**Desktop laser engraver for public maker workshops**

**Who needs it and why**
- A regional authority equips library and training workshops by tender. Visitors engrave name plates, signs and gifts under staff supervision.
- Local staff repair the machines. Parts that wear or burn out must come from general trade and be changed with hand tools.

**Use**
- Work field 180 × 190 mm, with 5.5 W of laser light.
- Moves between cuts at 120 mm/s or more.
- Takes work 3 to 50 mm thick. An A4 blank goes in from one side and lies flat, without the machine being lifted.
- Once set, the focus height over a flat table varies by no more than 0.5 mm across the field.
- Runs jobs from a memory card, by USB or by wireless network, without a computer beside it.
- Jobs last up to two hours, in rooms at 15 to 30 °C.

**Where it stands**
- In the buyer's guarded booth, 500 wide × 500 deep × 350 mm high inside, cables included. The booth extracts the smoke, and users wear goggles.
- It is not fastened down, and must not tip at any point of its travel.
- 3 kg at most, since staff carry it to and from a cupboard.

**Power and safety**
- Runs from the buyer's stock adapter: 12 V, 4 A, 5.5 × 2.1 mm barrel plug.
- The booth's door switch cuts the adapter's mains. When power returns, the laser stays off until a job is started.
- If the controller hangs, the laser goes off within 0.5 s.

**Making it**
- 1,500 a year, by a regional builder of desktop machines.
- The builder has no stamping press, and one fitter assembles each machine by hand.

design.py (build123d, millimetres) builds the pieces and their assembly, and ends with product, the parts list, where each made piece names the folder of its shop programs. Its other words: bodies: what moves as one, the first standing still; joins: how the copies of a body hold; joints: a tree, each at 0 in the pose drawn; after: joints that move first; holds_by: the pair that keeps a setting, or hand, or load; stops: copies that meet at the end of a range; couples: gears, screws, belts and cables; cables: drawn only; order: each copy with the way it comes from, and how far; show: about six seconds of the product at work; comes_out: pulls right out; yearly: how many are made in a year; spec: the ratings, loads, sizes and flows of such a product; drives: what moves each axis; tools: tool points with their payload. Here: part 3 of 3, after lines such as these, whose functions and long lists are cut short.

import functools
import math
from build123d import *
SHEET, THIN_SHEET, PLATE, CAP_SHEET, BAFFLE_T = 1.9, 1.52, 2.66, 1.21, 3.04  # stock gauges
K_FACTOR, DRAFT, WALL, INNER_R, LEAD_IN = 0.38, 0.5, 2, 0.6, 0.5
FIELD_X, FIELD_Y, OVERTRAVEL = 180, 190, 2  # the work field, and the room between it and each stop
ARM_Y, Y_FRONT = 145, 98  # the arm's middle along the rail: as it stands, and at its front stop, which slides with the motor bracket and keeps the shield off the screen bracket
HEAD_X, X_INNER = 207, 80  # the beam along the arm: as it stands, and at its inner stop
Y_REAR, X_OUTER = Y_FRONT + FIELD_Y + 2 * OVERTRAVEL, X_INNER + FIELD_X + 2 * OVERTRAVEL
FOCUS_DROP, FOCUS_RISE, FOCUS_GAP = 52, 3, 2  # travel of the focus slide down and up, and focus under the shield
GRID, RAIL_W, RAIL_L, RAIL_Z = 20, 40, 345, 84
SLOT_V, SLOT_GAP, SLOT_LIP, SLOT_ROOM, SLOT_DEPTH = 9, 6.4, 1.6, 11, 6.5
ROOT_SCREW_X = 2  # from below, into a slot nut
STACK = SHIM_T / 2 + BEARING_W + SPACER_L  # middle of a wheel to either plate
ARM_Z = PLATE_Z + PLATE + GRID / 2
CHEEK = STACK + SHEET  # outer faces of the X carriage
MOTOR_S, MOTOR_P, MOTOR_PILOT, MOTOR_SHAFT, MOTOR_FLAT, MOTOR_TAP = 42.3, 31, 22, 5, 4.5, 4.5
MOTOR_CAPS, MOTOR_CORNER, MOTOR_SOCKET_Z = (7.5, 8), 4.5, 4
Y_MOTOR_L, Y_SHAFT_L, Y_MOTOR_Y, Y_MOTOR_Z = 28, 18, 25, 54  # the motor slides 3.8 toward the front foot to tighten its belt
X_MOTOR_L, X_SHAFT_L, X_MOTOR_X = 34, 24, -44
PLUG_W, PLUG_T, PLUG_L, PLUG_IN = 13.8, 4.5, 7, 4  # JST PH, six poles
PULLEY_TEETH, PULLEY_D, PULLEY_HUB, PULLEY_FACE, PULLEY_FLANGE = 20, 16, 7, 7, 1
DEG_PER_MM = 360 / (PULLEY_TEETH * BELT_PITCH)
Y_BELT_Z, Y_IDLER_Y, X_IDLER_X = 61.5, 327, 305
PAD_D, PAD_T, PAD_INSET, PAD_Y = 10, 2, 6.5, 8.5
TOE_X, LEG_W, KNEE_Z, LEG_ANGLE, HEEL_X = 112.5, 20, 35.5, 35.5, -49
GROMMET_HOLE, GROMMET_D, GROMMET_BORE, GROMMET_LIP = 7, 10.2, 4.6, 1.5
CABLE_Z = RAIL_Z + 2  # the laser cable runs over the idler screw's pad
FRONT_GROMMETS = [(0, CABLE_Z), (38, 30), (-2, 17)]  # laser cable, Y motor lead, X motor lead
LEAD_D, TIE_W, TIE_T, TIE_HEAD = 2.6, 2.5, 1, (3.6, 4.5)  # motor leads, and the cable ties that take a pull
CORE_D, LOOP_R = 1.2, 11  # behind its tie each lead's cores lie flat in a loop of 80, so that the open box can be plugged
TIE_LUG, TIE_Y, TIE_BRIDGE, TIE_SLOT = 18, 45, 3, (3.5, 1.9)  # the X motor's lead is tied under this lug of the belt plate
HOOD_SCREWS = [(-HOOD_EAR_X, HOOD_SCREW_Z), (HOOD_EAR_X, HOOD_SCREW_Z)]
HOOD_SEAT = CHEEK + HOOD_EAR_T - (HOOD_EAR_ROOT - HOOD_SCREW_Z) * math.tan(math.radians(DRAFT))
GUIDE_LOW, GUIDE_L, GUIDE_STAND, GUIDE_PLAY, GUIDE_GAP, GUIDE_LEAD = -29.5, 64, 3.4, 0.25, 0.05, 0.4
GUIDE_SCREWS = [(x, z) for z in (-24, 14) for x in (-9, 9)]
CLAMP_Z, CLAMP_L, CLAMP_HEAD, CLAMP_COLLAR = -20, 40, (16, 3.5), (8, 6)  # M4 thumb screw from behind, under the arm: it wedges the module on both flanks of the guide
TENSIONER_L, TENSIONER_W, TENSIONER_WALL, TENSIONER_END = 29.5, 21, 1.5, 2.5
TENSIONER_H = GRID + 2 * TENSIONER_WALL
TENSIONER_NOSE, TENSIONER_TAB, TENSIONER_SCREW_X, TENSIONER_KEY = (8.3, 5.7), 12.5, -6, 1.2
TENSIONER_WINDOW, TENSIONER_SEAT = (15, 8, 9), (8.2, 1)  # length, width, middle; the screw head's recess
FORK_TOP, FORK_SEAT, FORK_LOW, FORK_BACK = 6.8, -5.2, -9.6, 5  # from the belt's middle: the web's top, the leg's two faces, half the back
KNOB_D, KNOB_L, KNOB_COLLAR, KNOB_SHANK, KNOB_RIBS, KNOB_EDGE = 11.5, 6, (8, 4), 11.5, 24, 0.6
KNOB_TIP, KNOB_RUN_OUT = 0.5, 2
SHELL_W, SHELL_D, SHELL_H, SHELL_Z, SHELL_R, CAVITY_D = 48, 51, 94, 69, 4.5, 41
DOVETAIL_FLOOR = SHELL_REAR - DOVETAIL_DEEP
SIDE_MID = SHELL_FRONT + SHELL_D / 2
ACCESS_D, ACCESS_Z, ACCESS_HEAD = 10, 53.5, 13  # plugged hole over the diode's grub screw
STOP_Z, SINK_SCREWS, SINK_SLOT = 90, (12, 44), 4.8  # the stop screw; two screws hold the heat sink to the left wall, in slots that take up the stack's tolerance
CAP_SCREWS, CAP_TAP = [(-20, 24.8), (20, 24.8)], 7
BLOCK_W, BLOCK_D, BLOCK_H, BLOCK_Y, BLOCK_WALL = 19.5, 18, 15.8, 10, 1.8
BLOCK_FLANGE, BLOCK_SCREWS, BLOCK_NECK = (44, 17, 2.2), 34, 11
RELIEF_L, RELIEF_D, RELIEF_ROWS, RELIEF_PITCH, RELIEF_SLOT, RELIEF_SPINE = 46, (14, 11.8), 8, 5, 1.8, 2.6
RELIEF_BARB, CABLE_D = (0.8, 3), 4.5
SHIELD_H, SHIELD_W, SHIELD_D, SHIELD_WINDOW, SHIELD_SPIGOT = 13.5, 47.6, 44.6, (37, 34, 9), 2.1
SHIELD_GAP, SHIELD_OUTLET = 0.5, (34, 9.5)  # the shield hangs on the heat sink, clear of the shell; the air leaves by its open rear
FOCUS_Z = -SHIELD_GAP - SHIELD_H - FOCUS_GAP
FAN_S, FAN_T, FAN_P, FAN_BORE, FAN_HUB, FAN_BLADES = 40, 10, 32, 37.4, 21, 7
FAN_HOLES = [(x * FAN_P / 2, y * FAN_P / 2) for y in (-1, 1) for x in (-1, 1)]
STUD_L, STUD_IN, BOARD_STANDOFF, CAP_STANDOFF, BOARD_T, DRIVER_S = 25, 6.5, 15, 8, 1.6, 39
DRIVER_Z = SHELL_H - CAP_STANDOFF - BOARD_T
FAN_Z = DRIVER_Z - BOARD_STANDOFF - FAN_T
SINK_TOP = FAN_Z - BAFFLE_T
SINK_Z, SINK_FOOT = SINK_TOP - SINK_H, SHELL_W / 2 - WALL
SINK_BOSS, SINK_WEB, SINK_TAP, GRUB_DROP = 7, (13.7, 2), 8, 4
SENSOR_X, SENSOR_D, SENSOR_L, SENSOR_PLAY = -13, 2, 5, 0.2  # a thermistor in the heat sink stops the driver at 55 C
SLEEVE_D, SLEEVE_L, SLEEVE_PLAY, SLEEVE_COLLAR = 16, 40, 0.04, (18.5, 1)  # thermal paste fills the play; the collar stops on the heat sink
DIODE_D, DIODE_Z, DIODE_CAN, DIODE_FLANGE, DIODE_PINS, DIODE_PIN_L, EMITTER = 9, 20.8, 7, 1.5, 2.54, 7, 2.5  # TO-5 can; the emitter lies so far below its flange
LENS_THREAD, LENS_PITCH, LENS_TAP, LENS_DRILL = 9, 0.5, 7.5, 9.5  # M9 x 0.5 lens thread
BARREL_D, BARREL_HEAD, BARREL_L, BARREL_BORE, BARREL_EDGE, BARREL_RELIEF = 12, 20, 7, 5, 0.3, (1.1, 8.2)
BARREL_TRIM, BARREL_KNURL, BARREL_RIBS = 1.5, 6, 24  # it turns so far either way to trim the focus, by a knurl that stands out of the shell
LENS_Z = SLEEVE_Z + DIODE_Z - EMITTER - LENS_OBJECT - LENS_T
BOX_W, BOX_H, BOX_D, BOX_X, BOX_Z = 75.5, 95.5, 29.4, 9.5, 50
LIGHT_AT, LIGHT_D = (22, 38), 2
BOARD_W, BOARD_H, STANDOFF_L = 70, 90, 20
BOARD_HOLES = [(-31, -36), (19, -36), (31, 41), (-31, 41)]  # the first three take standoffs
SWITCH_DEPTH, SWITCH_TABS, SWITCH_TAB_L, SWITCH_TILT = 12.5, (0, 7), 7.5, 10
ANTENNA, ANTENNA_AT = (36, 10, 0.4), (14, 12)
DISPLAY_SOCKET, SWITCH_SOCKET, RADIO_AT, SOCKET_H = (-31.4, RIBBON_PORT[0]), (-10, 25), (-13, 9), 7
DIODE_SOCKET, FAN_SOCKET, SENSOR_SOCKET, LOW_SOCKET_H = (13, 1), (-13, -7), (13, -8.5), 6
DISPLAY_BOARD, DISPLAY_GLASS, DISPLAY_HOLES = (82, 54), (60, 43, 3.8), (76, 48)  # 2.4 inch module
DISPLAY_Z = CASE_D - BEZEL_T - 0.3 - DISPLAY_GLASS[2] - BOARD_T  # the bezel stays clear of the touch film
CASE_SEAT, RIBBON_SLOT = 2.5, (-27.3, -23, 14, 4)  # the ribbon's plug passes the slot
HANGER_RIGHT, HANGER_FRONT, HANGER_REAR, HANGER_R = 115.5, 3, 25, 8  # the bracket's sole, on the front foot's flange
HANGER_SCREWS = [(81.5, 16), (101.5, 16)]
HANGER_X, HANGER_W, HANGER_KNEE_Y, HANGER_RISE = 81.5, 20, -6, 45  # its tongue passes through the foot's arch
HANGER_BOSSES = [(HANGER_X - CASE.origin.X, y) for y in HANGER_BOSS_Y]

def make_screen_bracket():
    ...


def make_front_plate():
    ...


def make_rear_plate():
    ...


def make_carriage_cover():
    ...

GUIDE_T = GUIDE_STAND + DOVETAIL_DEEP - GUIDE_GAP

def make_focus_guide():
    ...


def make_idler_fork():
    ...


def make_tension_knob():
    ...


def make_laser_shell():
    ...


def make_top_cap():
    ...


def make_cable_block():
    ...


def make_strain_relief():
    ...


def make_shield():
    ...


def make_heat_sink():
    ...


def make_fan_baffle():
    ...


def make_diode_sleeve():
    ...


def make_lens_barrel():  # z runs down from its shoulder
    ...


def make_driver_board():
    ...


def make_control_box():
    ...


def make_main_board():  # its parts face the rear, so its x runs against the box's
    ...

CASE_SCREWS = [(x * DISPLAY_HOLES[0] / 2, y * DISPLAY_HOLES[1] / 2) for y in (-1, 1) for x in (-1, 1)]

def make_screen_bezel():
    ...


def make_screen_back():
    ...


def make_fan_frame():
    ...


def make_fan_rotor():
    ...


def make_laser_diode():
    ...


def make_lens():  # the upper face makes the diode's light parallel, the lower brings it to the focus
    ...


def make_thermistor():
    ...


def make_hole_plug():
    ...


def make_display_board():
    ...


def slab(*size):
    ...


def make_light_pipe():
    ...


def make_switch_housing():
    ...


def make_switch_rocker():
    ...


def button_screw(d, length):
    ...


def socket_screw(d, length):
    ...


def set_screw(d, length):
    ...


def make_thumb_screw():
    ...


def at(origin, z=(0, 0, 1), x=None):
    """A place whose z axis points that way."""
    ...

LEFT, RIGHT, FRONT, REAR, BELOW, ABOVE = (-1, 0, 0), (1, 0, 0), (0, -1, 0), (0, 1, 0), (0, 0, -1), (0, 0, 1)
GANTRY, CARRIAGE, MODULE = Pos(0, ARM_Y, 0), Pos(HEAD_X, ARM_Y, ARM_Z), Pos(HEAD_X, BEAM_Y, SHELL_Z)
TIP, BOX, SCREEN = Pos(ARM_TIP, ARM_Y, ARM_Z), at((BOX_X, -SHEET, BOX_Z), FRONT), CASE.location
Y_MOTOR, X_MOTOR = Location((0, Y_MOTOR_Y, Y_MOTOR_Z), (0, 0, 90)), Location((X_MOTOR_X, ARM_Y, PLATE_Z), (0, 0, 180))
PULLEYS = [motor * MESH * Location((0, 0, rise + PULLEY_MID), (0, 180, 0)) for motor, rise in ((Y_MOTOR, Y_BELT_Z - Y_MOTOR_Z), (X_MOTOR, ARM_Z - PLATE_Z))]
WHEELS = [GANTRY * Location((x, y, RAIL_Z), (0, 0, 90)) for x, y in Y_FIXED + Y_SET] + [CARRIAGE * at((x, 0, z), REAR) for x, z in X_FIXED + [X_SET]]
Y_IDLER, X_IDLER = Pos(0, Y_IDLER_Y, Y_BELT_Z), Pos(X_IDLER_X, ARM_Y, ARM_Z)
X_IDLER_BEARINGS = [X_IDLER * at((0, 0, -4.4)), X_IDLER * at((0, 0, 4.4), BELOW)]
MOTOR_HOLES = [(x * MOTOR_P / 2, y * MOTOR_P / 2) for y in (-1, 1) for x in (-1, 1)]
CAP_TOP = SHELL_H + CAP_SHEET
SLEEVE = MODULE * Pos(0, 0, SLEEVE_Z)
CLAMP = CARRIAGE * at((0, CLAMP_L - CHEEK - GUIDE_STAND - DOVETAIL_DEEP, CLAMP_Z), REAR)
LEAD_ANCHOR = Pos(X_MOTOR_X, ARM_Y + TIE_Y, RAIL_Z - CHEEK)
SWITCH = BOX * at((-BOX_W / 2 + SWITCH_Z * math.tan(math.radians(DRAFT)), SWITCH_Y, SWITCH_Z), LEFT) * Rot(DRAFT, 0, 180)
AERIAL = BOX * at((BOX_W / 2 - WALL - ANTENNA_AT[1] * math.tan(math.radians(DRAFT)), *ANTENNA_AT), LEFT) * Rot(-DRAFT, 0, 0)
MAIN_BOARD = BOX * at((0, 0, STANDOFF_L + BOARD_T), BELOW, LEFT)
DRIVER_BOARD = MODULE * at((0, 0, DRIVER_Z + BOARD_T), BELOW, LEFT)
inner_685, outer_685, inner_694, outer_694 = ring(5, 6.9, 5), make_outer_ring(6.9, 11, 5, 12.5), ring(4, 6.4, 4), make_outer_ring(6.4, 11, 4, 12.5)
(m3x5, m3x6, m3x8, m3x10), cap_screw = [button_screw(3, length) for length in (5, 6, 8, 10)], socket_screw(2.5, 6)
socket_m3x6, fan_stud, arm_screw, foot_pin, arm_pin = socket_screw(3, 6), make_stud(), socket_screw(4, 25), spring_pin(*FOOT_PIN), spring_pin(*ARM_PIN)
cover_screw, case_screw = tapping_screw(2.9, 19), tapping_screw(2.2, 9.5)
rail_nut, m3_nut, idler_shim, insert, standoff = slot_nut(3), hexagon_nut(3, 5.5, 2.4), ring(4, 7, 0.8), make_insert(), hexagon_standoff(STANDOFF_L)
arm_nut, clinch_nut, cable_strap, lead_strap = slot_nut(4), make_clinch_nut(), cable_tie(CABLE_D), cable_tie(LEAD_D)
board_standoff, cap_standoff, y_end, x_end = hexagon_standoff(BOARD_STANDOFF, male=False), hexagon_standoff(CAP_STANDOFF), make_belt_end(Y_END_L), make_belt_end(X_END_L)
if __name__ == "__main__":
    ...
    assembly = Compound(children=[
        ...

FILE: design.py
        TIP * Pos(TENSIONER_SCREW_X, 0, TENSIONER_H / 2 - TENSIONER_SEAT[1]) * button_screw(4, 6),  # Tensioner screw-1
        TIP * Pos(TENSIONER_SCREW_X, 0, GRID / 2 - SLOT_LIP) * arm_nut,  # Arm nut-1
        at((ROOT_SCREW_X, ARM_Y, ARM_Z - GRID / 2 + SLOT_LIP), BELOW) * arm_nut,  # Arm nut-2
        TIP * at((0, 0, 0), FRONT) * make_idler_fork(),  # Idler fork-1
        TIP * at((TENSIONER_L, 0, 0), RIGHT) * make_tension_knob(),  # Tension knob-1
        *[place * inner_694 for place in X_IDLER_BEARINGS],  # X idler inner ring
        *[place * outer_694 for place in X_IDLER_BEARINGS],  # X idler outer ring
        *[X_IDLER * Pos(0, 0, z) * idler_shim for z in (FORK_SEAT, -0.4)],  # Idler shim
        X_IDLER * Pos(0, 0, 4.4) * socket_screw(4, 14),  # X idler screw-1
        CARRIAGE * at((0, -STACK, 0), FRONT) * make_front_plate(),  # Front plate-1
        CARRIAGE * at((0, CHEEK, 0), FRONT) * make_rear_plate(),  # Rear plate-1
        CARRIAGE * make_carriage_cover(),  # Carriage cover-1
        *[CARRIAGE * at((x, HOOD_SEAT, z), REAR) * m3x6 for x, z in HOOD_SCREWS],  # Carriage cover screw
        *[CARRIAGE * at((x, STACK, z), FRONT) * clinch_nut for x, z in HOOD_SCREWS],  # Clinch nut
        CARRIAGE * Pos(0, -CHEEK, GUIDE_LOW) * make_focus_guide(),  # Focus guide-1
        *[CARRIAGE * at((x, -STACK, z), REAR) * m3x8 for x, z in GUIDE_SCREWS],  # Guide screw
        MODULE * make_laser_shell(),  # Laser shell-1
        CLAMP * make_thumb_screw(),  # Thumb screw-1
        MODULE * at((0, DOVETAIL_FLOOR, STOP_Z), REAR) * m3x6,  # Stop screw-1
        MODULE * at((0, CAVITY_D / 2, STOP_Z), FRONT) * m3_nut,  # Stop nut-1
        MODULE * at((SHELL_W / 2, SIDE_MID, ACCESS_Z), RIGHT) * make_hole_plug(),  # Hole plug-1
        MODULE * Pos(0, 0, SINK_Z) * make_heat_sink(),  # Heat sink-1
        *[MODULE * at((-SHELL_W / 2, 0, z), LEFT) * m3x8 for z in SINK_SCREWS],  # Sink screw
        MODULE * Pos(SENSOR_X, 0, SINK_TOP) * make_thermistor(),  # Thermistor-1
        SLEEVE * make_diode_sleeve(),  # Diode sleeve-1
        SLEEVE * Pos(0, 0, DIODE_Z) * make_laser_diode(),  # Laser diode-1
        SLEEVE * at((0, 0, -BARREL_TRIM), BELOW) * make_lens_barrel(),  # Lens barrel-1
        MODULE * Pos(0, 0, LENS_Z) * make_lens(),  # Lens-1
        MODULE * at(((SLEEVE_D - SLEEVE_PLAY) / 2 + 10, 0, SINK_TOP - GRUB_DROP), RIGHT) * set_screw(3, 10),  # Diode grub screw-1
        *[MODULE * Pos(x, y, SINK_TOP - STUD_IN + STUD_L) * fan_stud for x, y in FAN_HOLES],  # Fan stud
        MODULE * Pos(0, 0, SINK_TOP) * make_fan_baffle(),  # Fan baffle-1
        MODULE * Pos(0, 0, FAN_Z) * make_fan_frame(),  # Fan frame-1
        MODULE * Pos(0, 0, FAN_Z) * make_fan_rotor(),  # Fan rotor-1
        *[MODULE * Pos(x, y, FAN_Z + FAN_T) * board_standoff for x, y in FAN_HOLES],  # Board standoff
        DRIVER_BOARD * make_driver_board(),  # Driver board-1
        *[MODULE * Pos(x, y, DRIVER_Z + BOARD_T) * socket_m3x6 for x, y in FAN_HOLES[2:]],  # Driver board screw
        *[MODULE * Pos(x, y, DRIVER_Z + BOARD_T) * cap_standoff for x, y in FAN_HOLES[:2]],  # Cap standoff
        MODULE * Pos(0, 0, SHELL_H) * make_top_cap(),  # Top cap-1
        *[MODULE * Pos(x, y, CAP_TOP) * socket_m3x6 for x, y in FAN_HOLES[:2]],  # Stack screw
        *[MODULE * Pos(x, y, CAP_TOP) * cap_screw for x, y in CAP_SCREWS],  # Cap screw
        MODULE * Pos(0, BLOCK_Y, CAP_TOP) * make_cable_block(),  # Cable block-1
        *[MODULE * Pos(side * BLOCK_SCREWS / 2, BLOCK_Y - 1, CAP_TOP + BLOCK_FLANGE[2]) * socket_m3x6 for side in (-1, 1)],  # Block screw
        *[MODULE * at((side * BLOCK_SCREWS / 2, BLOCK_Y - 1, SHELL_H), BELOW) * m3_nut for side in (-1, 1)],  # Block nut
        MODULE * Pos(0, BLOCK_Y, CAP_TOP + BLOCK_H) * make_strain_relief(),  # Strain relief-1
        MODULE * Pos(0, 0, -SHIELD_GAP - SHIELD_H) * make_shield(),  # Shield-1
        *[MODULE * at((x, y, -SHIELD_GAP - WALL), BELOW) * m3x10 for x, y in FAN_HOLES],  # Shield screw
        BOX * make_control_box(),  # Control box-1
        *[BOX * at((x, y, STANDOFF_L + BOARD_T), BELOW) * insert for x, y in BOARD_HOLES],  # Insert
        MAIN_BOARD * make_main_board(),  # Main board-1
        *[BOX * at((x, y, STANDOFF_L), BELOW) * standoff for x, y in BOARD_HOLES[:3]],  # Standoff
        BOX * at((*BOARD_HOLES[3], STANDOFF_L), BELOW) * m3x6,  # Main board screw-1
        *[BOX * at((x, y, -SHEET), BELOW) * m3x6 for x, y in BOARD_HOLES[:3]],  # Box screw
        BOX * Pos(*LIGHT_AT, BOX_D) * make_light_pipe(),  # Light pipe-1
        AERIAL * slab(*ANTENNA),  # Antenna-1
        SWITCH * make_switch_housing(),  # Power switch housing-1
        SWITCH * make_switch_rocker(),  # Power switch rocker-1
        Location((HANGER_X, HANGER_REAR, PAD_T + SHEET), (0, 0, 180)) * make_screen_bracket(),  # Screen bracket-1
        *[Pos(x, y, PAD_T + SHEET + PLATE) * m3x6 for x, y in HANGER_SCREWS],  # Screen bracket screw
        *[at((x, y, PAD_T), BELOW) * clinch_nut for x, y in HANGER_SCREWS],  # Clinch nut
        SCREEN * make_screen_bezel(),  # Screen bezel-1
        SCREEN * make_screen_back(),  # Screen back-1
        SCREEN * Pos(0, 0, DISPLAY_Z) * make_display_board(),  # Display board-1
        SCREEN * Pos(0, 0, DISPLAY_Z + BOARD_T) * slab(*DISPLAY_GLASS),  # Display glass-1
        *[SCREEN * at((x, y, CASE_SEAT), BELOW) * case_screw for x, y in CASE_SCREWS],  # Case screw
        *[SCREEN * at((x, y, 0), BELOW) * insert for x, y in HANGER_BOSSES],  # Insert
        *[SCREEN * at((x, y, -PLATE), BELOW) * m3x6 for x, y in HANGER_BOSSES],  # Screen screw
    ])


# ---------------------------------------------------------------- Product
def made(name, material, finish, **more):
    return {name: {"folder": name.lower().replace(" ", "_"), "material": material, "finish": finish, **more}}


def unit(name, material, finish, grams, **more):
    return {"bought": name, "material": material, "finish": finish, "grams": grams, **more}


def black(name):
    return {"bought": name, "finish": "blackened steel"}


def thread(male, d, pitch, start, end):
    return {"male": male, "d": d, "pitch": pitch, "from": list(start), "to": list(end)}


def of(name, *numbers):
    return [f"{name}-{n}" for n in numbers or (1,)]


def put(copies, way=None, travel=30, **more):
    return {"put": copies, **({"from": list(way), "travel": travel} if way else {}), **more}


def group(name, *steps):
    return {"group": name, "steps": list(steps)}


def point(place, *local):
    return [round(v, 3) for v in (place * Pos(*local or (0, 0, 0))).position]


def way_of(place, sign=1):
    return [round(sign * v, 4) for v in place.z_axis.direction]


def bearing(name, k):
    return of(f"{name} inner ring", k) + of(f"{name} outer ring", k)


def wheel_group(k):
    way = WHEELS[k - 1]
    return group(f"wheel {k}", put(of("V wheel", k)), put(bearing("Wheel bearing", 2 * k - 1), way_of(way, -1), 12),
                 put(of("Shim", k), way_of(way), 12), put(bearing("Wheel bearing", 2 * k), way_of(way), 12))


def motor_group(axis, k):
    screws = [put(of("Pulley set screw", 2 * k - 1 + n), way_of(PULLEYS[k - 1] * at((0, 0, 0), way)), 8) for n, way in enumerate((RIGHT, REAR))]
    return group(f"{axis} motor", put([f"{axis} motor {part}-1" for part in ("caps", "stator", "shaft")]), put(of("Pulley", k), ABOVE), *screws)


def cable(d, finish, *legs):
    """Each leg is a body, a place on it, and points with their headings as measured from that place."""
    return {"d": d, "finish": finish, "through": [[body, point(place, *where), way_of(place * Plane((0, 0, 0), z_dir=heading).location)] for body, place, *points in legs for where, heading in points]}


def side_lead(socket, side, y):
    """From a socket under the driver board down the gap between fan and shell."""
    plug, gap = DRIVER_Z - LOW_SOCKET_H, side * (SHELL_W / 2 - WALL - 0.8)
    return [((-socket[0], y, plug), BELOW), ((side * 17, y, plug - 4.4), (side, 0, 0)), ((gap, y, plug - 10), BELOW)]


def service_loop(grommet, socket, out, back):
    """A lead's cores from the tie at its grommet to their socket: they leave by the way out, and come round against the way back."""
    start, end, out, back, bend = Vector(grommet[0], 0, grommet[1]), Vector(socket[0], 0, socket[1]), Vector(out), Vector(back), 3 * CORE_D
    centre, turned = start + (out + back) * LOOP_R + (0, TIED_Y - bend / 2, 0), Vector(0, TIED_Y - bend, 0)
    points = [(start + (0, TIED_Y, 0), FRONT), (start + turned + out * bend, out), *[(centre + side * LOOP_R, way) for side, way in ((out, back), (back, -out))], (end + turned + back * bend, -back), (end + (0, SOCKET_Y, 0), FRONT)]
    return cable(CORE_D, "black rubber", ("base", WORLD, *[(tuple(where), tuple(way)) for where, way in points]))


def standoff_unit(length, grams):
    return unit(f"male-female hexagon standoff M3 x {length} + 6, 5.5 across flats, brass", "brass", "brass", grams,
                threads=[thread(True, 3, 0.5, (0, 0, -0.75), (0, 0, -6)), thread(False, 3, 0.5, (0, 0, length), (0, 0, length - 6))])


def hinge(name, on, place):
    return {"name": name, "type": "hinge", "on": on, "moves": name, "at": point(place), "axis": way_of(place)}


BLUE, DARK, POWDER, ANODISED = "#2374d8 plastic", "#262626 plastic", "black paint", "black anodised"
Y_MOTOR_NAME, X_MOTOR_NAME = "stepper motor NEMA 17, 42 x 28, with plug socket, D shaft 5 x 18, 1.2 A, 0.20 N m", "stepper motor NEMA 17, 42 x 34, with plug socket, D shaft 5 x 24, 1.3 A, 0.26 N m"
MOTOR_THREADS = [thread(False, 3, 0.5, (x, y, 0), (x, y, -MOTOR_TAP)) for x, y in MOTOR_HOLES]
F685, F694 = "flanged ball bearing F685ZZ 5 x 11 x 5", "flanged ball bearing F694ZZ 4 x 11 x 4"
FAN_NAME, DISPLAY_NAME = "axial fan 40 x 40 x 10, 12 V, 1 W, 11 m3/h", "2.4 inch colour touch display module, 5 V, 0.6 W"
SWITCH_NAME = "rectangular rocker switch 21 x 15, cut-out 19.2 x 13, 1-pole, 6 A"
Y_WHEELS, X_WHEELS, FOUR = (1, 2, 3, 4), (5, 6, 7), (1, 2, 3, 4)
IN = way_of(SCREEN, -1)
WORLD, PLUG_OUT, LEAD_Z, TIED_Y = Location(), MOTOR_S / 2 + 1 + PLUG_L, SINK_TOP + 0.8, -SHEET - GROMMET_LIP - TIE_W

SOCKET_Y = point(MAIN_BOARD, 0, 0, BOARD_T + SOCKET_H)[1]
(Y_LEAD_X, Y_LEAD_Z), (X_LEAD_X, X_LEAD_Z) = FRONT_GROMMETS[1:]

product = {
    "name": "Cantilever diode laser engraver, 5.5 W, with touch screen",
    "yearly": 1500,
    "pieces": {
        **made("Base rail", "aluminium 6063-T6", ANODISED), **made("Arm", "aluminium 6063-T6", ANODISED),
        **made("Front foot", "steel DC01", POWDER), **made("Rear foot", "steel DC01", POWDER),
        **made("Motor bracket", "steel DC01", POWDER), **made("Screen bracket", "mild steel S235", POWDER),
        **made("Main plate", "steel DC01", POWDER), **made("Belt plate", "steel DC01", POWDER),
        **made("Front plate", "steel DC01", POWDER), **made("Rear plate", "steel DC01", POWDER),
        **made("Eccentric", "free-cutting steel 11SMnPb30", "zinc steel"),
        **made("Wheel spacer", "aluminium 6061-T6", "aluminium"), **made("Idler spacer", "aluminium 6061-T6", "aluminium"),
        **made("Belt catch", "PA6-GF30", "black plastic"), **made("Idler fork", "aluminium 6063-T6", "aluminium"),
        **made("Main cover", "ABS", BLUE), **made("Carriage cover", "ABS", BLUE), **made("Tensioner housing", "ABS", BLUE),
        **made("Tension knob", "free-cutting steel 11SMnPb30", "blackened steel", threads=[thread(True, 4, 0.7, (0, 0, -KNOB_RUN_OUT), (0, 0, -KNOB_SHANK))]),
        **made("Focus guide", "aluminium 6063-T6", ANODISED), **made("Laser shell", "aluminium 6063-T6", ANODISED),
        **made("Top cap", "aluminium 5052-H32", ANODISED), **made("Heat sink", "aluminium 6063-T6", ANODISED), **made("Fan baffle", "aluminium 5052-H32", "aluminium"),
        **made("Diode sleeve", "copper", "copper", threads=[thread(False, LENS_THREAD, LENS_PITCH, (0, 0, 0), (0, 0, LENS_TAP))]),
        **made("Lens barrel", "brass C360", "brass", threads=[thread(True, LENS_THREAD, LENS_PITCH, (0, 0, -BARREL_RELIEF[0]), (0, 0, -BARREL_L))]),
        **made("Shield", "PC", "#5d6cc8 plastic"),  # it cuts glare, but is no rated laser guard: the user wears goggles
        **made("Cable block", "ABS", DARK), **made("Strain relief", "TPE", "black rubber"),
        **made("Control box", "ABS", DARK), **made("Screen bezel", "ABS", DARK), **made("Screen back", "ABS", DARK),
        **made("Main board", "FR4", "green plastic"), **made("Driver board", "FR4", "black plastic"),
        "Y motor caps": unit(Y_MOTOR_NAME, "die-cast aluminium", "aluminium", 50, threads=MOTOR_THREADS),
        "Y motor stator": unit(Y_MOTOR_NAME, "laminated steel", "dark grey paint", 125),
        "Y motor shaft": unit(Y_MOTOR_NAME, "stainless steel 303", "ground steel", 3.5),
        "X motor caps": unit(X_MOTOR_NAME, "die-cast aluminium", "aluminium", 53, threads=MOTOR_THREADS),
        "X motor stator": unit(X_MOTOR_NAME, "laminated steel", "dark grey paint", 163),
        "X motor shaft": unit(X_MOTOR_NAME, "stainless steel 303", "ground steel", 4.1),
        "Motor plug": unit("keyed plug JST PHR-6, 2 A", "pa66", "white plastic", 0.4),
        "Pulley": unit("timing pulley GT2, 20 teeth, 6 mm belt, bore 5", "aluminium 6061", "aluminium", 6,
                       threads=[thread(False, 3, 0.5, (2 * x, 2 * y, PULLEY_HUB / 2), (8 * x, 8 * y, PULLEY_HUB / 2)) for x, y in ((1, 0), (0, 1))]),
        "Pulley set screw": black("ISO4026 M3x5"),
        "Y belt": unit("timing belt round-tooth 2 mm, 6 wide, cut 652 long", "rubber", "black rubber", 4.7, flexible=True),
        "X belt": unit("timing belt round-tooth 2 mm, 6 wide, cut 758 long", "rubber", "black rubber", 5.4, flexible=True),
        **{f"{axis} belt end": unit(f"end of the {axis} timing belt, round-tooth 2 mm, 6 wide", "rubber", "black rubber", 0.1, flexible=True) for axis in "YX"},
        "Belt crimp": unit("brass crimp ferrule for a 6 mm timing belt, 8 long", "brass", "brass", 0.85),
        "V wheel": unit("solid V wheel 24 x 10.2 for V-slot profile, with seats for two 625 bearings", "acetal (POM)", "black plastic", 3.1),
        "Wheel bearing inner ring": {"bought": "BEARING 625"}, "Wheel bearing outer ring": {"bought": "BEARING 625"},
        "Y idler inner ring": unit(F685, "bearing steel 100Cr6", "ground steel", 0.7), "Y idler outer ring": unit(F685, "bearing steel 100Cr6", "ground steel", 1.5),
        "X idler inner ring": unit(F694, "bearing steel 100Cr6", "ground steel", 0.6), "X idler outer ring": unit(F694, "bearing steel 100Cr6", "ground steel", 1.4),
        "Shim": unit("precision shim washer 5 x 8 x 1", "steel", "steel", 0.24), "Idler shim": unit("precision shim washer 4 x 7 x 0.8", "steel", "steel", 0.16),
        "Fan frame": unit(FAN_NAME, "pbt, glass-filled", "black plastic", 9.9), "Fan rotor": unit(FAN_NAME, "pbt, glass-filled", "dark grey plastic", 6.8),
        "Laser diode": unit("laser diode 445 nm, 5.5 W of light, 4.6 V 3.5 A, TO-5, with fast-axis lens", "copper", "gold", 1.6),
        "Lens": unit("moulded bi-aspheric lens 6 mm, f 12 mm, for conjugates 1 : 1.5, glass n 1.6, coated for 445 nm", "glass", "clear glass", 0.18),
        "Thermistor": unit("NTC thermistor 10k, B 3950, epoxy bead 2 x 5, on a twin lead with JST ZH plug", "epoxy", "black plastic", 0.03),
        "Display board": unit(DISPLAY_NAME, "FR4", "black plastic", 15), "Display glass": unit(DISPLAY_NAME, "glass", "#202826 plastic", 18),
        "Power switch housing": unit(SWITCH_NAME, "pa66", "black plastic", 2.8), "Power switch rocker": unit(SWITCH_NAME, "pa66", "black plastic", 0.9),
        "Antenna": unit("adhesive film aerial 2.4 GHz, 36 x 10", "polyimide", "black plastic", 0.4),
        "Light pipe": unit("headed light pipe 2 x 6.4", "PC", "white plastic", 0.03),
        "Hole plug": unit("low hole plug 10 mm, flat head 13, panel 2", "pa66", DARK, 0.3),
        "Grommet": unit("slit rubber grommet for a 7 mm hole, 7 x 4.6, 2 mm panel", "rubber", "black rubber", 0.3), "Pad": {"bought": "FOOT 10x2"},
        "Rail nut": unit("slide-in T-slot nut, slot 6, M3, steel", "mild steel", "zinc steel", 2, threads=[thread(False, 3, 0.5, (0, 0, 0), (0, 0, -3))]),
        "Arm nut": unit("slide-in T-slot nut, slot 6, M4, steel", "mild steel", "zinc steel", 1.9, threads=[thread(False, 4, 0.7, (0, 0, 0), (0, 0, -3))]),
        "Thumb screw": unit("knurled thumb screw M4 x 40, with collar, head 16 x 9.5", "stainless steel 303", "stainless steel", 11.3, threads=[thread(True, 4, 0.7, (0, 0, 0), (0, 0, -CLAMP_L))]),
        "Standoff": standoff_unit(STANDOFF_L, 4.45), "Cap standoff": standoff_unit(CAP_STANDOFF, 1.78),
        "Board standoff": unit("hexagon standoff M3 x 15, female-female, 5.5 across flats, brass", "brass", "brass", 2.64,
                               threads=[thread(False, 3, 0.5, (0, 0, z), (0, 0, BOARD_STANDOFF / 2)) for z in (0, BOARD_STANDOFF)]),
        "Arm screw collar": unit("aluminium round spacer M4 x 3, plain, outside 7", "aluminium", "aluminium", 0.2),
        "Foot pin": unit("slotted spring pin ISO 8752 2 x 10, heavy duty, 2.82 kN", "spring steel", "oiled spring steel", 0.146, flexible=True),
        "Arm pin": unit("slotted spring pin ISO 8752 3 x 16, heavy duty, 6.32 kN", "spring steel", "oiled spring steel", 0.53, flexible=True),
        "Insert": {"bought": "INSERT M3x4"}, "Washer": {"bought": "ISO7089 M5"}, "Lock nut": {"bought": "ISO7040 M5"}, "Block nut": {"bought": "ISO4032 M3"},
        "Stop nut": {"bought": "ISO4032 M3"}, "Arm screw nut": black("ISO4032 M4"), "Clinch nut": {"bought": "CLINCH M3"},
        **{name: unit("cable tie 2.5 x 100, cut off", "pa66", "black plastic", 0.1) for name in ("Cable tie", "Lead tie", "Anchor tie")},
        "Wheel bolt": black("ISO7380 M5x35"), "Foot screw": black("ISO7380 M5x12"), "Y idler screw": black("ISO4762 M5x25"), "X idler screw": black("ISO4762 M4x14"),
        "Arm screw": {"bought": "ISO4762 M4x25"}, "Root screw": black("ISO10642 M4x8"), "Tensioner screw": black("ISO7380 M4x6"), "Diode grub screw": black("ISO4026 M3x10"),
        **{name: black("ISO7380 M3x5") for name in ("Y motor screw", "Catch screw")},
        **{name: black("ISO7380 M3x6") for name in ("X motor screw", "Main board screw", "Box screw", "Screen screw", "Screen bracket screw", "Carriage cover screw", "Stop screw")},
        "Guide screw": black("ISO7380 M3x8"), "Sink screw": black("ISO7380 M3x8"), "Shield screw": black("ISO7380 M3x10"), "Cap screw": black("ISO4762 M2.5x6"),
        **{name: black("ISO4762 M3x6") for name in ("Bracket screw", "Block screw", "Stack screw", "Driver board screw")}, "Fan stud": {"bought": "ROD M3x25"},
        "Cover screw": {"bought": "TAPPING 2.9x19"}, "Case screw": {"bought": "TAPPING 2.2x9.5"},
    },
    "bodies": {
        "base": of("Base rail"),
        "gantry": ["Main plate-1", "Belt plate-1", "Main cover-1", "Arm-1", "X motor caps-1", "X motor stator-1", "Motor plug-2", "X belt-1", "Anchor tie-1", "Arm screw collar-1", "Tensioner housing-1",
                   "Tensioner screw-1", "Root screw-1", "Arm screw-1", "Arm screw nut-1", "Idler fork-1", "Tension knob-1", "X idler screw-1", *of("X idler inner ring", 1, 2), *of("Idler shim", 1, 2),
                   *of("Y belt end", 1, 2), *of("Belt crimp", 1, 2), *of("Arm pin", 1, 2), *of("Arm nut", 1, 2), *of("Cover screw", *FOUR), *of("X motor screw", *FOUR), *of("Wheel bearing inner ring", *range(1, 9)),
                   *of("Shim", *Y_WHEELS, 8, 9), *of("Wheel spacer", *Y_WHEELS, 8, 9), *of("Eccentric", 1, 2), *of("Wheel bolt", *Y_WHEELS), *of("Washer", *Y_WHEELS), *of("Lock nut", *Y_WHEELS)],
        "carriage": ["Front plate-1", "Rear plate-1", "Carriage cover-1", "Focus guide-1", "Belt catch-1", *of("Catch screw", 1, 2), *of("X belt end", 1, 2), *of("Belt crimp", 3, 4), *of("Carriage cover screw", 1, 2),
                     *of("Clinch nut", 1, 2), *of("Guide screw", *FOUR), *of("Wheel bearing inner ring", *range(9, 15)), *of("Shim", *X_WHEELS, 10), *of("Wheel spacer", *X_WHEELS, 10, 11), "Eccentric-3",
                     *of("Wheel bolt", *X_WHEELS), *of("Washer", *X_WHEELS), *of("Lock nut", *X_WHEELS)],
        "module": ["Laser shell-1", "Stop screw-1", "Hole plug-1", "Heat sink-1", "Diode sleeve-1", "Laser diode-1", "Thermistor-1", "Lens barrel-1", "Lens-1", "Diode grub screw-1", "Fan frame-1", "Driver board-1",
                   "Top cap-1", "Cable block-1", "Strain relief-1", "Cable tie-2", "Stop nut-1", "Shield-1", "Fan baffle-1", *[c for name in ("Fan stud", "Board standoff", "Shield screw") for c in of(name, *FOUR)],
                   *[c for name in ("Sink screw", "Driver board screw", "Cap standoff", "Stack screw", "Cap screw", "Block screw", "Block nut") for c in of(name, 1, 2)]],
        "Y rotor": ["Y motor shaft-1", "Pulley-1", *of("Pulley set screw", 1, 2)], "X rotor": ["X motor shaft-1", "Pulley-2", *of("Pulley set screw", 3, 4)],
        "Y idler": of("Y idler outer ring", 1, 2), "X idler": of("X idler outer ring", 1, 2),
        **{f"wheel {k}": of("V wheel", k) + of("Wheel bearing outer ring", 2 * k - 1, 2 * k) for k in Y_WHEELS + X_WHEELS},
        "clamp": of("Thumb screw"), "fan": of("Fan rotor"), "power switch": of("Power switch rocker"),
    },
    "joins": [
        *[[ring_, f"V wheel-{k}", "press"] for k in Y_WHEELS + X_WHEELS for ring_ in of("Wheel bearing outer ring", 2 * k - 1, 2 * k)],
        *[[f"Pad-{k}", "Front foot-1" if k < 3 else "Rear foot-1", "glue"] for k in FOUR], *[[f"Insert-{k}", "Control box-1" if k < 5 else "Screen back-1", "press"] for k in range(1, 7)],
        *[[f"Grommet-{k}", "Front foot-1" if k < 4 else "Rear foot-1", "snap"] for k in FOUR],
        *[[f"Clinch nut-{k}", "Rear plate-1" if k < 3 else "Front foot-1", "press"] for k in FOUR],
        ["Motor plug-1", "Y motor caps-1", "press"], ["Motor plug-2", "X motor caps-1", "press"], ["Lens-1", "Lens barrel-1", "glue"],
        ["Strain relief-1", "Cable block-1", "snap"], ["Hole plug-1", "Laser shell-1", "snap"], ["Power switch housing-1", "Control box-1", "snap"],
        *[[f"Foot pin-{k}", part, "press"] for k in FOUR for part in ("Base rail-1", "Front foot-1" if k < 3 else "Rear foot-1")],
        *[[pin, part, "press"] for pin in of("Arm pin", 1, 2) for part in ("Arm-1", "Main plate-1")],
        *[[f"Belt crimp-{k}", end, "crimp"] for k, end in enumerate(of("Y belt end", 1, 2) + of("X belt end", 1, 2), 1)],
        *[[end, catch, join] for axis, catch, join in (("Y", "Belt plate-1", "snap"), ("X", "Belt catch-1", "press")) for end in of(f"{axis} belt end", 1, 2)],
        ["Laser diode-1", "Diode sleeve-1", "press"], ["Thermistor-1", "Heat sink-1", "glue"], ["Anchor tie-1", "Belt plate-1", "tie"],
        ["Light pipe-1", "Control box-1", "glue"], ["Antenna-1", "Control box-1", "glue"],
    ],
    "joints": [
        {"name": "Y", "type": "slide", "on": "base", "moves": "gantry", "at": [0, ARM_Y, RAIL_Z], "axis": [0, 1, 0], "range": [Y_FRONT - ARM_Y, Y_REAR - ARM_Y]},
        {"name": "X", "type": "slide", "on": "gantry", "moves": "carriage", "at": point(CARRIAGE), "axis": [1, 0, 0], "range": [X_INNER - HEAD_X, X_OUTER - HEAD_X]},
        {"name": "focus", "type": "slide", "on": "carriage", "moves": "module", "at": point(CLAMP, 0, 0, -CLAMP_L), "axis": [0, 0, 1], "range": [-FOCUS_DROP, FOCUS_RISE],
         "after": {"clamp": 180}, "comes_out": True, "holds_by": ["Thumb screw-1", "Laser shell-1"]},
        {"name": "clamp", "type": "screw", "on": "carriage", "moves": "clamp", "at": point(CLAMP, 0, 0, GUIDE_T / 2 - CLAMP_L), "axis": [0, 1, 0], "pitch": 0.7, "range": [0, 12 * 360], "comes_out": True},
        hinge("Y rotor", "base", Y_MOTOR), hinge("X rotor", "gantry", X_MOTOR), hinge("Y idler", "base", Y_IDLER), hinge("X idler", "gantry", X_IDLER),
        *[hinge(f"wheel {k}", "gantry" if k in Y_WHEELS else "carriage", place) for k, place in enumerate(WHEELS, 1)],
        hinge("fan", "module", MODULE * Pos(0, 0, FAN_Z + FAN_T / 2)),
        {**hinge("power switch", "base", SWITCH * at((0, 0, 1), REAR)), "range": [0, 2 * SWITCH_TILT], "holds_by": ["Power switch rocker-1", "Power switch housing-1"]},
    ],
    "stops": [
        {"joint": "Y", "at": Y_FRONT - ARM_Y, "between": ["Belt plate-1", "Motor bracket-1"]}, {"joint": "Y", "at": Y_REAR - ARM_Y, "between": ["Belt plate-1", "Idler spacer-1"]},
        {"joint": "X", "at": X_INNER - HEAD_X, "between": ["Front plate-1", "Main plate-1"]}, {"joint": "X", "at": X_OUTER - HEAD_X, "between": ["Rear plate-1", "Tensioner housing-1"]},
        {"joint": "focus", "at": -FOCUS_DROP, "between": ["Stop screw-1", "Focus guide-1"]},
    ],
    "couples": [
        {"follows": "Y rotor", "drive": "Y", "ratio": -DEG_PER_MM, "between": ["Pulley-1", "Belt plate-1"], "belt": "Y belt-1"},
        {"follows": "X rotor", "drive": "X", "ratio": -DEG_PER_MM, "between": ["Pulley-2", "Belt catch-1"], "belt": "X belt-1"},
        {"follows": "Y idler", "drive": "Y rotor", "between": ["Y idler outer ring-1", "Pulley-1"], "belt": "Y belt-1"},
        {"follows": "X idler", "drive": "X rotor", "between": ["X idler outer ring-1", "Pulley-2"], "belt": "X belt-1"},
        *[{"follows": f"wheel {k}", "drive": "Y", "between": [f"V wheel-{k}", "Base rail-1"], "friction": True} for k in Y_WHEELS],
        *[{"follows": f"wheel {k}", "drive": "X", "between": [f"V wheel-{k}", "Arm-1"], "friction": True} for k in X_WHEELS],
    ],
    # At the drivers' 0.8 A the motors hold 0.13 and 0.16 N m; over the pulley's pitch radius that is the peak, and half of it is used in work. 133 mm/s is 200 rpm.
    "drives": [
        {"joint": "Y", "by": ["Y motor stator-1", "Y motor shaft-1"], "rated": 10, "peak": 20, "speed": 133},
        {"joint": "X", "by": ["X motor stator-1", "X motor shaft-1"], "rated": 12, "peak": 25, "speed": 133},
    ],
    "tools": [{"on": "Shield-1", "at": point(MODULE, 0, 0, FOCUS_Z), "payload_kg": 0}],  # it carries nothing but its laser
    # Rails: 12 V 4 A from the mains adapter at the jack, through the rocker switch and a 5 A fuse; the switch cuts motors and laser.
    #   5 V 2 A from a step-down converter, for the display and the laser's PWM buffer; 3.3 V 0.8 A from a linear regulator, for controller, USB bridge, card and driver logic.
    #   12 V 1.6 A for the laser module, through a high-side switch that opens 0.2 s after the controller's last heartbeat: a second way off, beside the PWM.
    #   3.45 A at about 4.6 V for the laser diode, from a step-down regulator that limits the current in every cycle; the PWM starts and stops the regulator itself.
    # Y and X motor: one A4988 module each, set to 0.8 A rms a phase, by four-core leads with 2 A plugs. They run open loop, with no brake or encoder.
    # Laser module, 12 V 1.6 A and PWM: three-core cable through the rail, whose contacts go into their plug after threading. Its driver board feeds the 12 V fan by two leads,
    #   and stops while the thermistor, on a twin lead, finds the heat sink over 55 C.
    # The X motor's lead is tied to the belt plate, and rolls in a loop beside the rail: its lower run lies still, and it is long enough for the rear stop.
    # Display with touch: ten-core ribbon. Aerial: coaxial lead to the socket on the radio module. The two inputs for end switches stay empty.
    "cables": [
        cable(CABLE_D, "black rubber",
              ("module", MODULE, ((0, BLOCK_Y, DRIVER_Z + BOARD_T + SOCKET_H), ABOVE), ((0, BLOCK_Y, CAP_TOP + BLOCK_H + RELIEF_L), ABOVE)),
              ("carriage", WORLD, ((201, 120, 270), (-2, 6, 9)), ((191, 149, 286), (-3, 10, 0)), ((173, 205, 251), (-2, 7, -7))),
              ("gantry", WORLD, ((155, 255, 167), (-5, 6, -10))),
              ("base", WORLD, ((102, 285, 133), (-10, 3.5, -2.3)), ((19, 312, 121), (-10, 5, -1.3)), ((-12, 344, 113), (-2.5, 10, -1.5)), ((-10, 361.5, 99), (4.5, 0, -10)),
               ((0, RAIL_L + 2, CABLE_Z), (1.5, -10, 0)), ((0, Y_IDLER_Y, CABLE_Z), FRONT), ((0, TIED_Y, CABLE_Z), FRONT))),
        cable(LEAD_D, "black rubber",
              ("base", Y_MOTOR, ((0, -PLUG_OUT, MOTOR_SOCKET_Z - Y_MOTOR_L), FRONT)),
              ("base", WORLD, ((Y_LEAD_X - 2.6, Y_MOTOR_Y - 2.6, Y_LEAD_Z), (1, -1, 0)), ((Y_LEAD_X, Y_MOTOR_Y - 9, Y_LEAD_Z), FRONT),
               ((Y_LEAD_X, TIED_Y, Y_LEAD_Z), FRONT))),
        cable(LEAD_D, "black rubber",
              ("gantry", X_MOTOR, ((0, -PLUG_OUT, MOTOR_SOCKET_Z - X_MOTOR_L), FRONT)),
              ("gantry", LEAD_ANCHOR, ((0, -TIE_W, -LEAD_D / 2), REAR), ((0, TIE_LUG / 2, -LEAD_D / 2), REAR)),
              ("gantry", WORLD, ((-52, 268, 63), (-1, 10, -2)), ((-58, 299, 30), BELOW)),
              ("base", WORLD, ((-60, 265, LEAD_D / 2), FRONT), ((-60, 85, LEAD_D / 2), FRONT), ((X_LEAD_X, 8, X_LEAD_Z), FRONT), ((X_LEAD_X, TIED_Y, X_LEAD_Z), FRONT))),
        service_loop(FRONT_GROMMETS[0], (0, RAIL_Z), RIGHT, BELOW), service_loop(FRONT_GROMMETS[1], FRONT_GROMMETS[1], LEFT, ABOVE), service_loop(FRONT_GROMMETS[2], FRONT_GROMMETS[2], ABOVE, LEFT),
        cable(1, "black rubber",
              ("base", MAIN_BOARD, ((DISPLAY_SOCKET[0] - 2, DISPLAY_SOCKET[1], BOARD_T + 1.5), LEFT), ((-BOX_W / 2 - 2, DISPLAY_SOCKET[1], BOARD_T + 1.5), LEFT)),
              ("base", SCREEN, ((*RIBBON_SLOT[:2], -2), ABOVE), ((*RIBBON_SLOT[:2], 1.5), ABOVE), ((RIBBON_SLOT[0], RIBBON_SLOT[1] + 5, DISPLAY_Z - 1.2), REAR))),
        *[cable(1.6, "red plastic", ("base", SWITCH, ((x, 0, -SWITCH_DEPTH - SWITCH_TAB_L), BELOW)), ("base", MAIN_BOARD, ((SWITCH_SOCKET[0] + 6, SWITCH_SOCKET[1] + y, BOARD_T + 4), LEFT)))
          for x, y in zip(SWITCH_TABS, (2, -2))],
        cable(1.1, "black rubber", ("base", MAIN_BOARD, ((RADIO_AT[0] - 6.6, RADIO_AT[1] + 5.7, BOARD_T + 2.5), LEFT)), ("base", AERIAL, ((0, 0, ANTENNA[2]), BELOW))),
        *[cable(1.2, colour, ("module", MODULE, *side_lead(DIODE_SOCKET, -1, y), ((-21.2, y, LEAD_Z + 4), BELOW), ((-17.2, y, LEAD_Z), RIGHT),
                 ((-10, y, LEAD_Z + SLEEVE_COLLAR[1]), RIGHT), ((-3.7, y, LEAD_Z + SLEEVE_COLLAR[1]), RIGHT), ((0, y, LEAD_Z - 2.7), BELOW)),
                ("module", SLEEVE, ((0, y, DIODE_Z + DIODE_FLANGE + DIODE_PIN_L), BELOW)))
          for colour, y in (("red plastic", -DIODE_PINS / 2), ("black plastic", DIODE_PINS / 2))],
        *[cable(0.9, colour, ("module", MODULE, *side_lead(FAN_SOCKET, 1, FAN_SOCKET[1] + y), ((FAN_S / 2 + 0.3, FAN_SOCKET[1] + y, FAN_Z + 1), (-1, 0, -4))))
          for colour, y in (("red plastic", 1), ("black plastic", -1))],
        cable(0.6, "black plastic", ("module", MODULE, ((SENSOR_X, 0, SINK_TOP), ABOVE), ((SENSOR_X - 2, 0, SINK_TOP + 2), LEFT), ((-19.2, 0, SINK_TOP + 2), LEFT), ((-21.2, 0, SINK_TOP + 4), ABOVE),
                                     ((-21.2, 0, FAN_Z + FAN_T + 2), ABOVE), ((-19.5, -5, FAN_Z + FAN_T + 6), (1, -2, 0)), ((-SENSOR_SOCKET[0], SENSOR_SOCKET[1], DRIVER_Z - LOW_SOCKET_H + 1.5), ABOVE))),
    ],
    # The X belt is threaded with bare ends, which come out through the rear plate and the catch and are crimped there; the Y belt is crimped first and hooked in.
    # The spring pins are driven before the screws beside them are tightened, and the heat sink's screws are tightened after the cap's.
    "order": [
        *[wheel_group(k) for k in Y_WHEELS + X_WHEELS], motor_group("Y", 1), motor_group("X", 2),
        group("rear plate", put(of("Rear plate")), put(of("Clinch nut", 1, 2), FRONT)),
        group("X carriage",
              put(of("Front plate")), put(of("Wheel bolt", *X_WHEELS), FRONT, 40), put(of("Focus guide"), FRONT), put(of("Guide screw", *FOUR), REAR),
              put(of("Wheel spacer", *X_WHEELS), REAR, 40), *[put([f"@wheel {k}"], REAR, 40) for k in X_WHEELS], put(of("Wheel spacer", 10, 11) + of("Shim", 10), REAR),
              put(of("Eccentric", 3), REAR), put(["@rear plate"], REAR), put(of("Washer", *X_WHEELS), REAR), put(of("Lock nut", *X_WHEELS), REAR),
              put(of("Carriage cover"), ABOVE), put(of("Carriage cover screw", 1, 2), REAR)),
        group("X idler", put(of("X idler screw")), put(bearing("X idler", 2), BELOW), put(of("Idler shim", 2), BELOW), put(bearing("X idler", 1), BELOW), put(of("Idler shim", 1), BELOW)),
        group("idler fork", put(of("Idler fork")), put(["@X idler"], ABOVE)),
        group("tensioner", put(of("Tensioner housing")), put(["@idler fork"], LEFT, 40), put(of("Tension knob"), RIGHT)),
        group("arm",
              put(of("Main plate")), put(of("Arm"), ABOVE), put(of("Arm nut", 2), LEFT), put(of("Arm pin", 1, 2), BELOW), put(of("Root screw"), BELOW),
              put(of("Arm screw collar"), ABOVE), put(of("Arm screw"), ABOVE), put(of("Arm screw nut"), BELOW)),
        group("gantry",
              put(of("Belt plate")), put(of("Wheel bolt", *Y_WHEELS), BELOW, 40), put(of("Wheel spacer", *Y_WHEELS), ABOVE, 40),
              *[put([f"@wheel {k}"], ABOVE, 40) for k in Y_WHEELS], put(of("Wheel spacer", 8, 9) + of("Shim", 8, 9), ABOVE), put(of("Eccentric", 1, 2), ABOVE),
              put(["@arm"], ABOVE), put(of("Washer", *Y_WHEELS), ABOVE), put(of("Lock nut", *Y_WHEELS), ABOVE),
              put(["@X motor"], BELOW, 70), put(of("X motor screw", *FOUR), ABOVE), put(of("Motor plug", 2), REAR, 10), put(of("Anchor tie"), in_place="tied"),
              put(["@X carriage"], RIGHT, 140), put(of("Arm nut"), RIGHT), put(["@tensioner"], RIGHT), put(of("Tensioner screw"), ABOVE),
              put(of("X belt"), in_place="threaded"), put(of("X belt end", 1, 2), in_place="threaded"), put(of("Belt catch"), REAR), put(of("Catch screw", 1, 2), REAR), put(of("Belt crimp", 3, 4), REAR),
              put(of("Main cover"), ABOVE, 40), put(of("Cover screw", *FOUR), BELOW)),
        group("Y drive", put(of("Motor bracket")), put(["@Y motor"], BELOW), put(of("Y motor screw", *FOUR), ABOVE, 50), put(of("Motor plug"), RIGHT, 10)),
        group("control box",
              put(of("Control box")), put(of("Insert", *FOUR), REAR, 40), put(of("Light pipe"), FRONT), put(of("Antenna"), REAR, 40), put(of("Main board"), REAR, 40),
              put(of("Standoff", 1, 2, 3) + of("Main board screw"), REAR, 40), put(["Power switch housing-1", "Power switch rocker-1"], way_of(SWITCH))),
        group("screen back", put(of("Screen back")), put(of("Insert", 5, 6), IN)),
        group("screen",
              put(of("Screen bezel")), put(["Display board-1", "Display glass-1"], IN), put(["@screen back"], IN), put(of("Case screw", *FOUR), IN),
              put(of("Screen bracket"), IN), put(of("Screen screw", 1, 2), IN)),
        group("lens", put(of("Lens barrel")), put(of("Lens"), ABOVE)),
        group("diode", put(of("Diode sleeve")), put(of("Laser diode"), ABOVE), put(["@lens"], BELOW)),
        group("laser core",
              put(of("Heat sink")), put(["@diode"], ABOVE, 70), put(of("Diode grub screw"), RIGHT), put(of("Thermistor"), ABOVE), put(of("Fan stud", *FOUR), ABOVE),
              put(of("Fan baffle"), ABOVE), put(["Fan frame-1", "Fan rotor-1"], ABOVE), put(of("Board standoff", *FOUR), ABOVE), put(of("Driver board"), ABOVE),
              put(of("Driver board screw", 1, 2) + of("Cap standoff", 1, 2), ABOVE), put(of("Shield"), BELOW), put(of("Shield screw", *FOUR), BELOW)),
        group("cap", put(of("Cable block")), put(of("Strain relief"), ABOVE), put(of("Cable tie", 2), in_place="tied"), put(of("Top cap"), BELOW), put(of("Block screw", 1, 2), ABOVE), put(of("Block nut", 1, 2), BELOW)),
        group("module",
              put(["@laser core"]), put(of("Laser shell"), ABOVE, 100), put(of("Stop nut"), ABOVE), put(of("Stop screw"), REAR), put(["@cap"], ABOVE),
              put(of("Cap screw", 1, 2), ABOVE), put(of("Stack screw", 1, 2), ABOVE), put(of("Sink screw", 1, 2), LEFT), put(of("Hole plug"), RIGHT)),
        group("front foot", put(of("Front foot")), put(of("Clinch nut", 3, 4), BELOW), put(of("Grommet", 1, 2, 3), FRONT), put(of("Pad", 1, 2), BELOW)),
        group("rear foot", put(of("Rear foot")), put(of("Grommet", 4), REAR), put(of("Pad", 3, 4), BELOW)),
        put(of("Base rail")), put(of("Rail nut", *FOUR), FRONT, 50), put(["@Y drive"], FRONT, 60), put(of("Bracket screw", 1, 2), LEFT), put(of("Bracket screw", 3, 4), RIGHT),
        put(["@gantry"], REAR, 260),
        group("Y idler", put(of("Y idler screw")), put(bearing("Y idler", 1), ABOVE), put(of("Shim", 11), ABOVE), put(bearing("Y idler", 2), ABOVE), put(of("Idler spacer"), ABOVE)),
        *[group(f"Y belt end {k}", put(of("Y belt end", k)), put(of("Belt crimp", k), LEFT)) for k in (1, 2)],
        put(["@Y idler"], BELOW), put(of("Y belt"), in_place="threaded"), *[put([f"@Y belt end {k}"], BELOW) for k in (1, 2)],
        put(["@front foot"], FRONT), put(of("Foot screw", 1, 2) + of("Foot pin", 1, 2), FRONT), put(["@rear foot"], REAR), put(of("Foot screw", 3, 4) + of("Foot pin", 3, 4), REAR),
        put(["@screen"], path=[[TOE_X - LEG_W - HANGER_RIGHT - 0.5, 0, 0], [0, -50, 0]]), put(of("Screen bracket screw", 1, 2), ABOVE),
        put(of("Cable tie") + of("Lead tie", 1, 2), in_place="tied"), put(["@control box"], FRONT, 50), put(of("Box screw", 1, 2, 3), REAR, 12),
        put(["@module"], ABOVE, 90), put(of("Thumb screw"), REAR, 50),
    ],
    "show": [
        {"move": {"clamp": 180}, "seconds": 0.3}, {"move": {"focus": -48}, "seconds": 0.7}, {"move": {"clamp": 0}, "seconds": 0.3}, {"move": {"power switch": 2 * SWITCH_TILT}, "seconds": 0.2}, {"light": True, "seconds": 0.2},
        {"move": {"X": 48, "Y": -45, "fan": 720}, "seconds": 0.6}, {"move": {"X": -122, "fan": 2160}, "seconds": 1.3, "steady": True}, {"move": {"Y": 135, "fan": 3600}, "seconds": 1.4, "steady": True},
        {"move": {"X": 48, "fan": 5040}, "seconds": 1.3, "steady": True}, {"move": {"X": 0, "Y": 0, "fan": 6120}, "seconds": 1},
    ],
    "spec": {
        "grams": 2700,
        "volts": 12, "watts": 32,
        "work": [{"drive": "Y", "by": "motor", "out": "Y", "travel": FIELD_Y, "newtons": 4, "rated": 10}, {"drive": "X", "by": "motor", "out": "X", "travel": FIELD_X, "newtons": 3, "rated": 12}],
    },
}
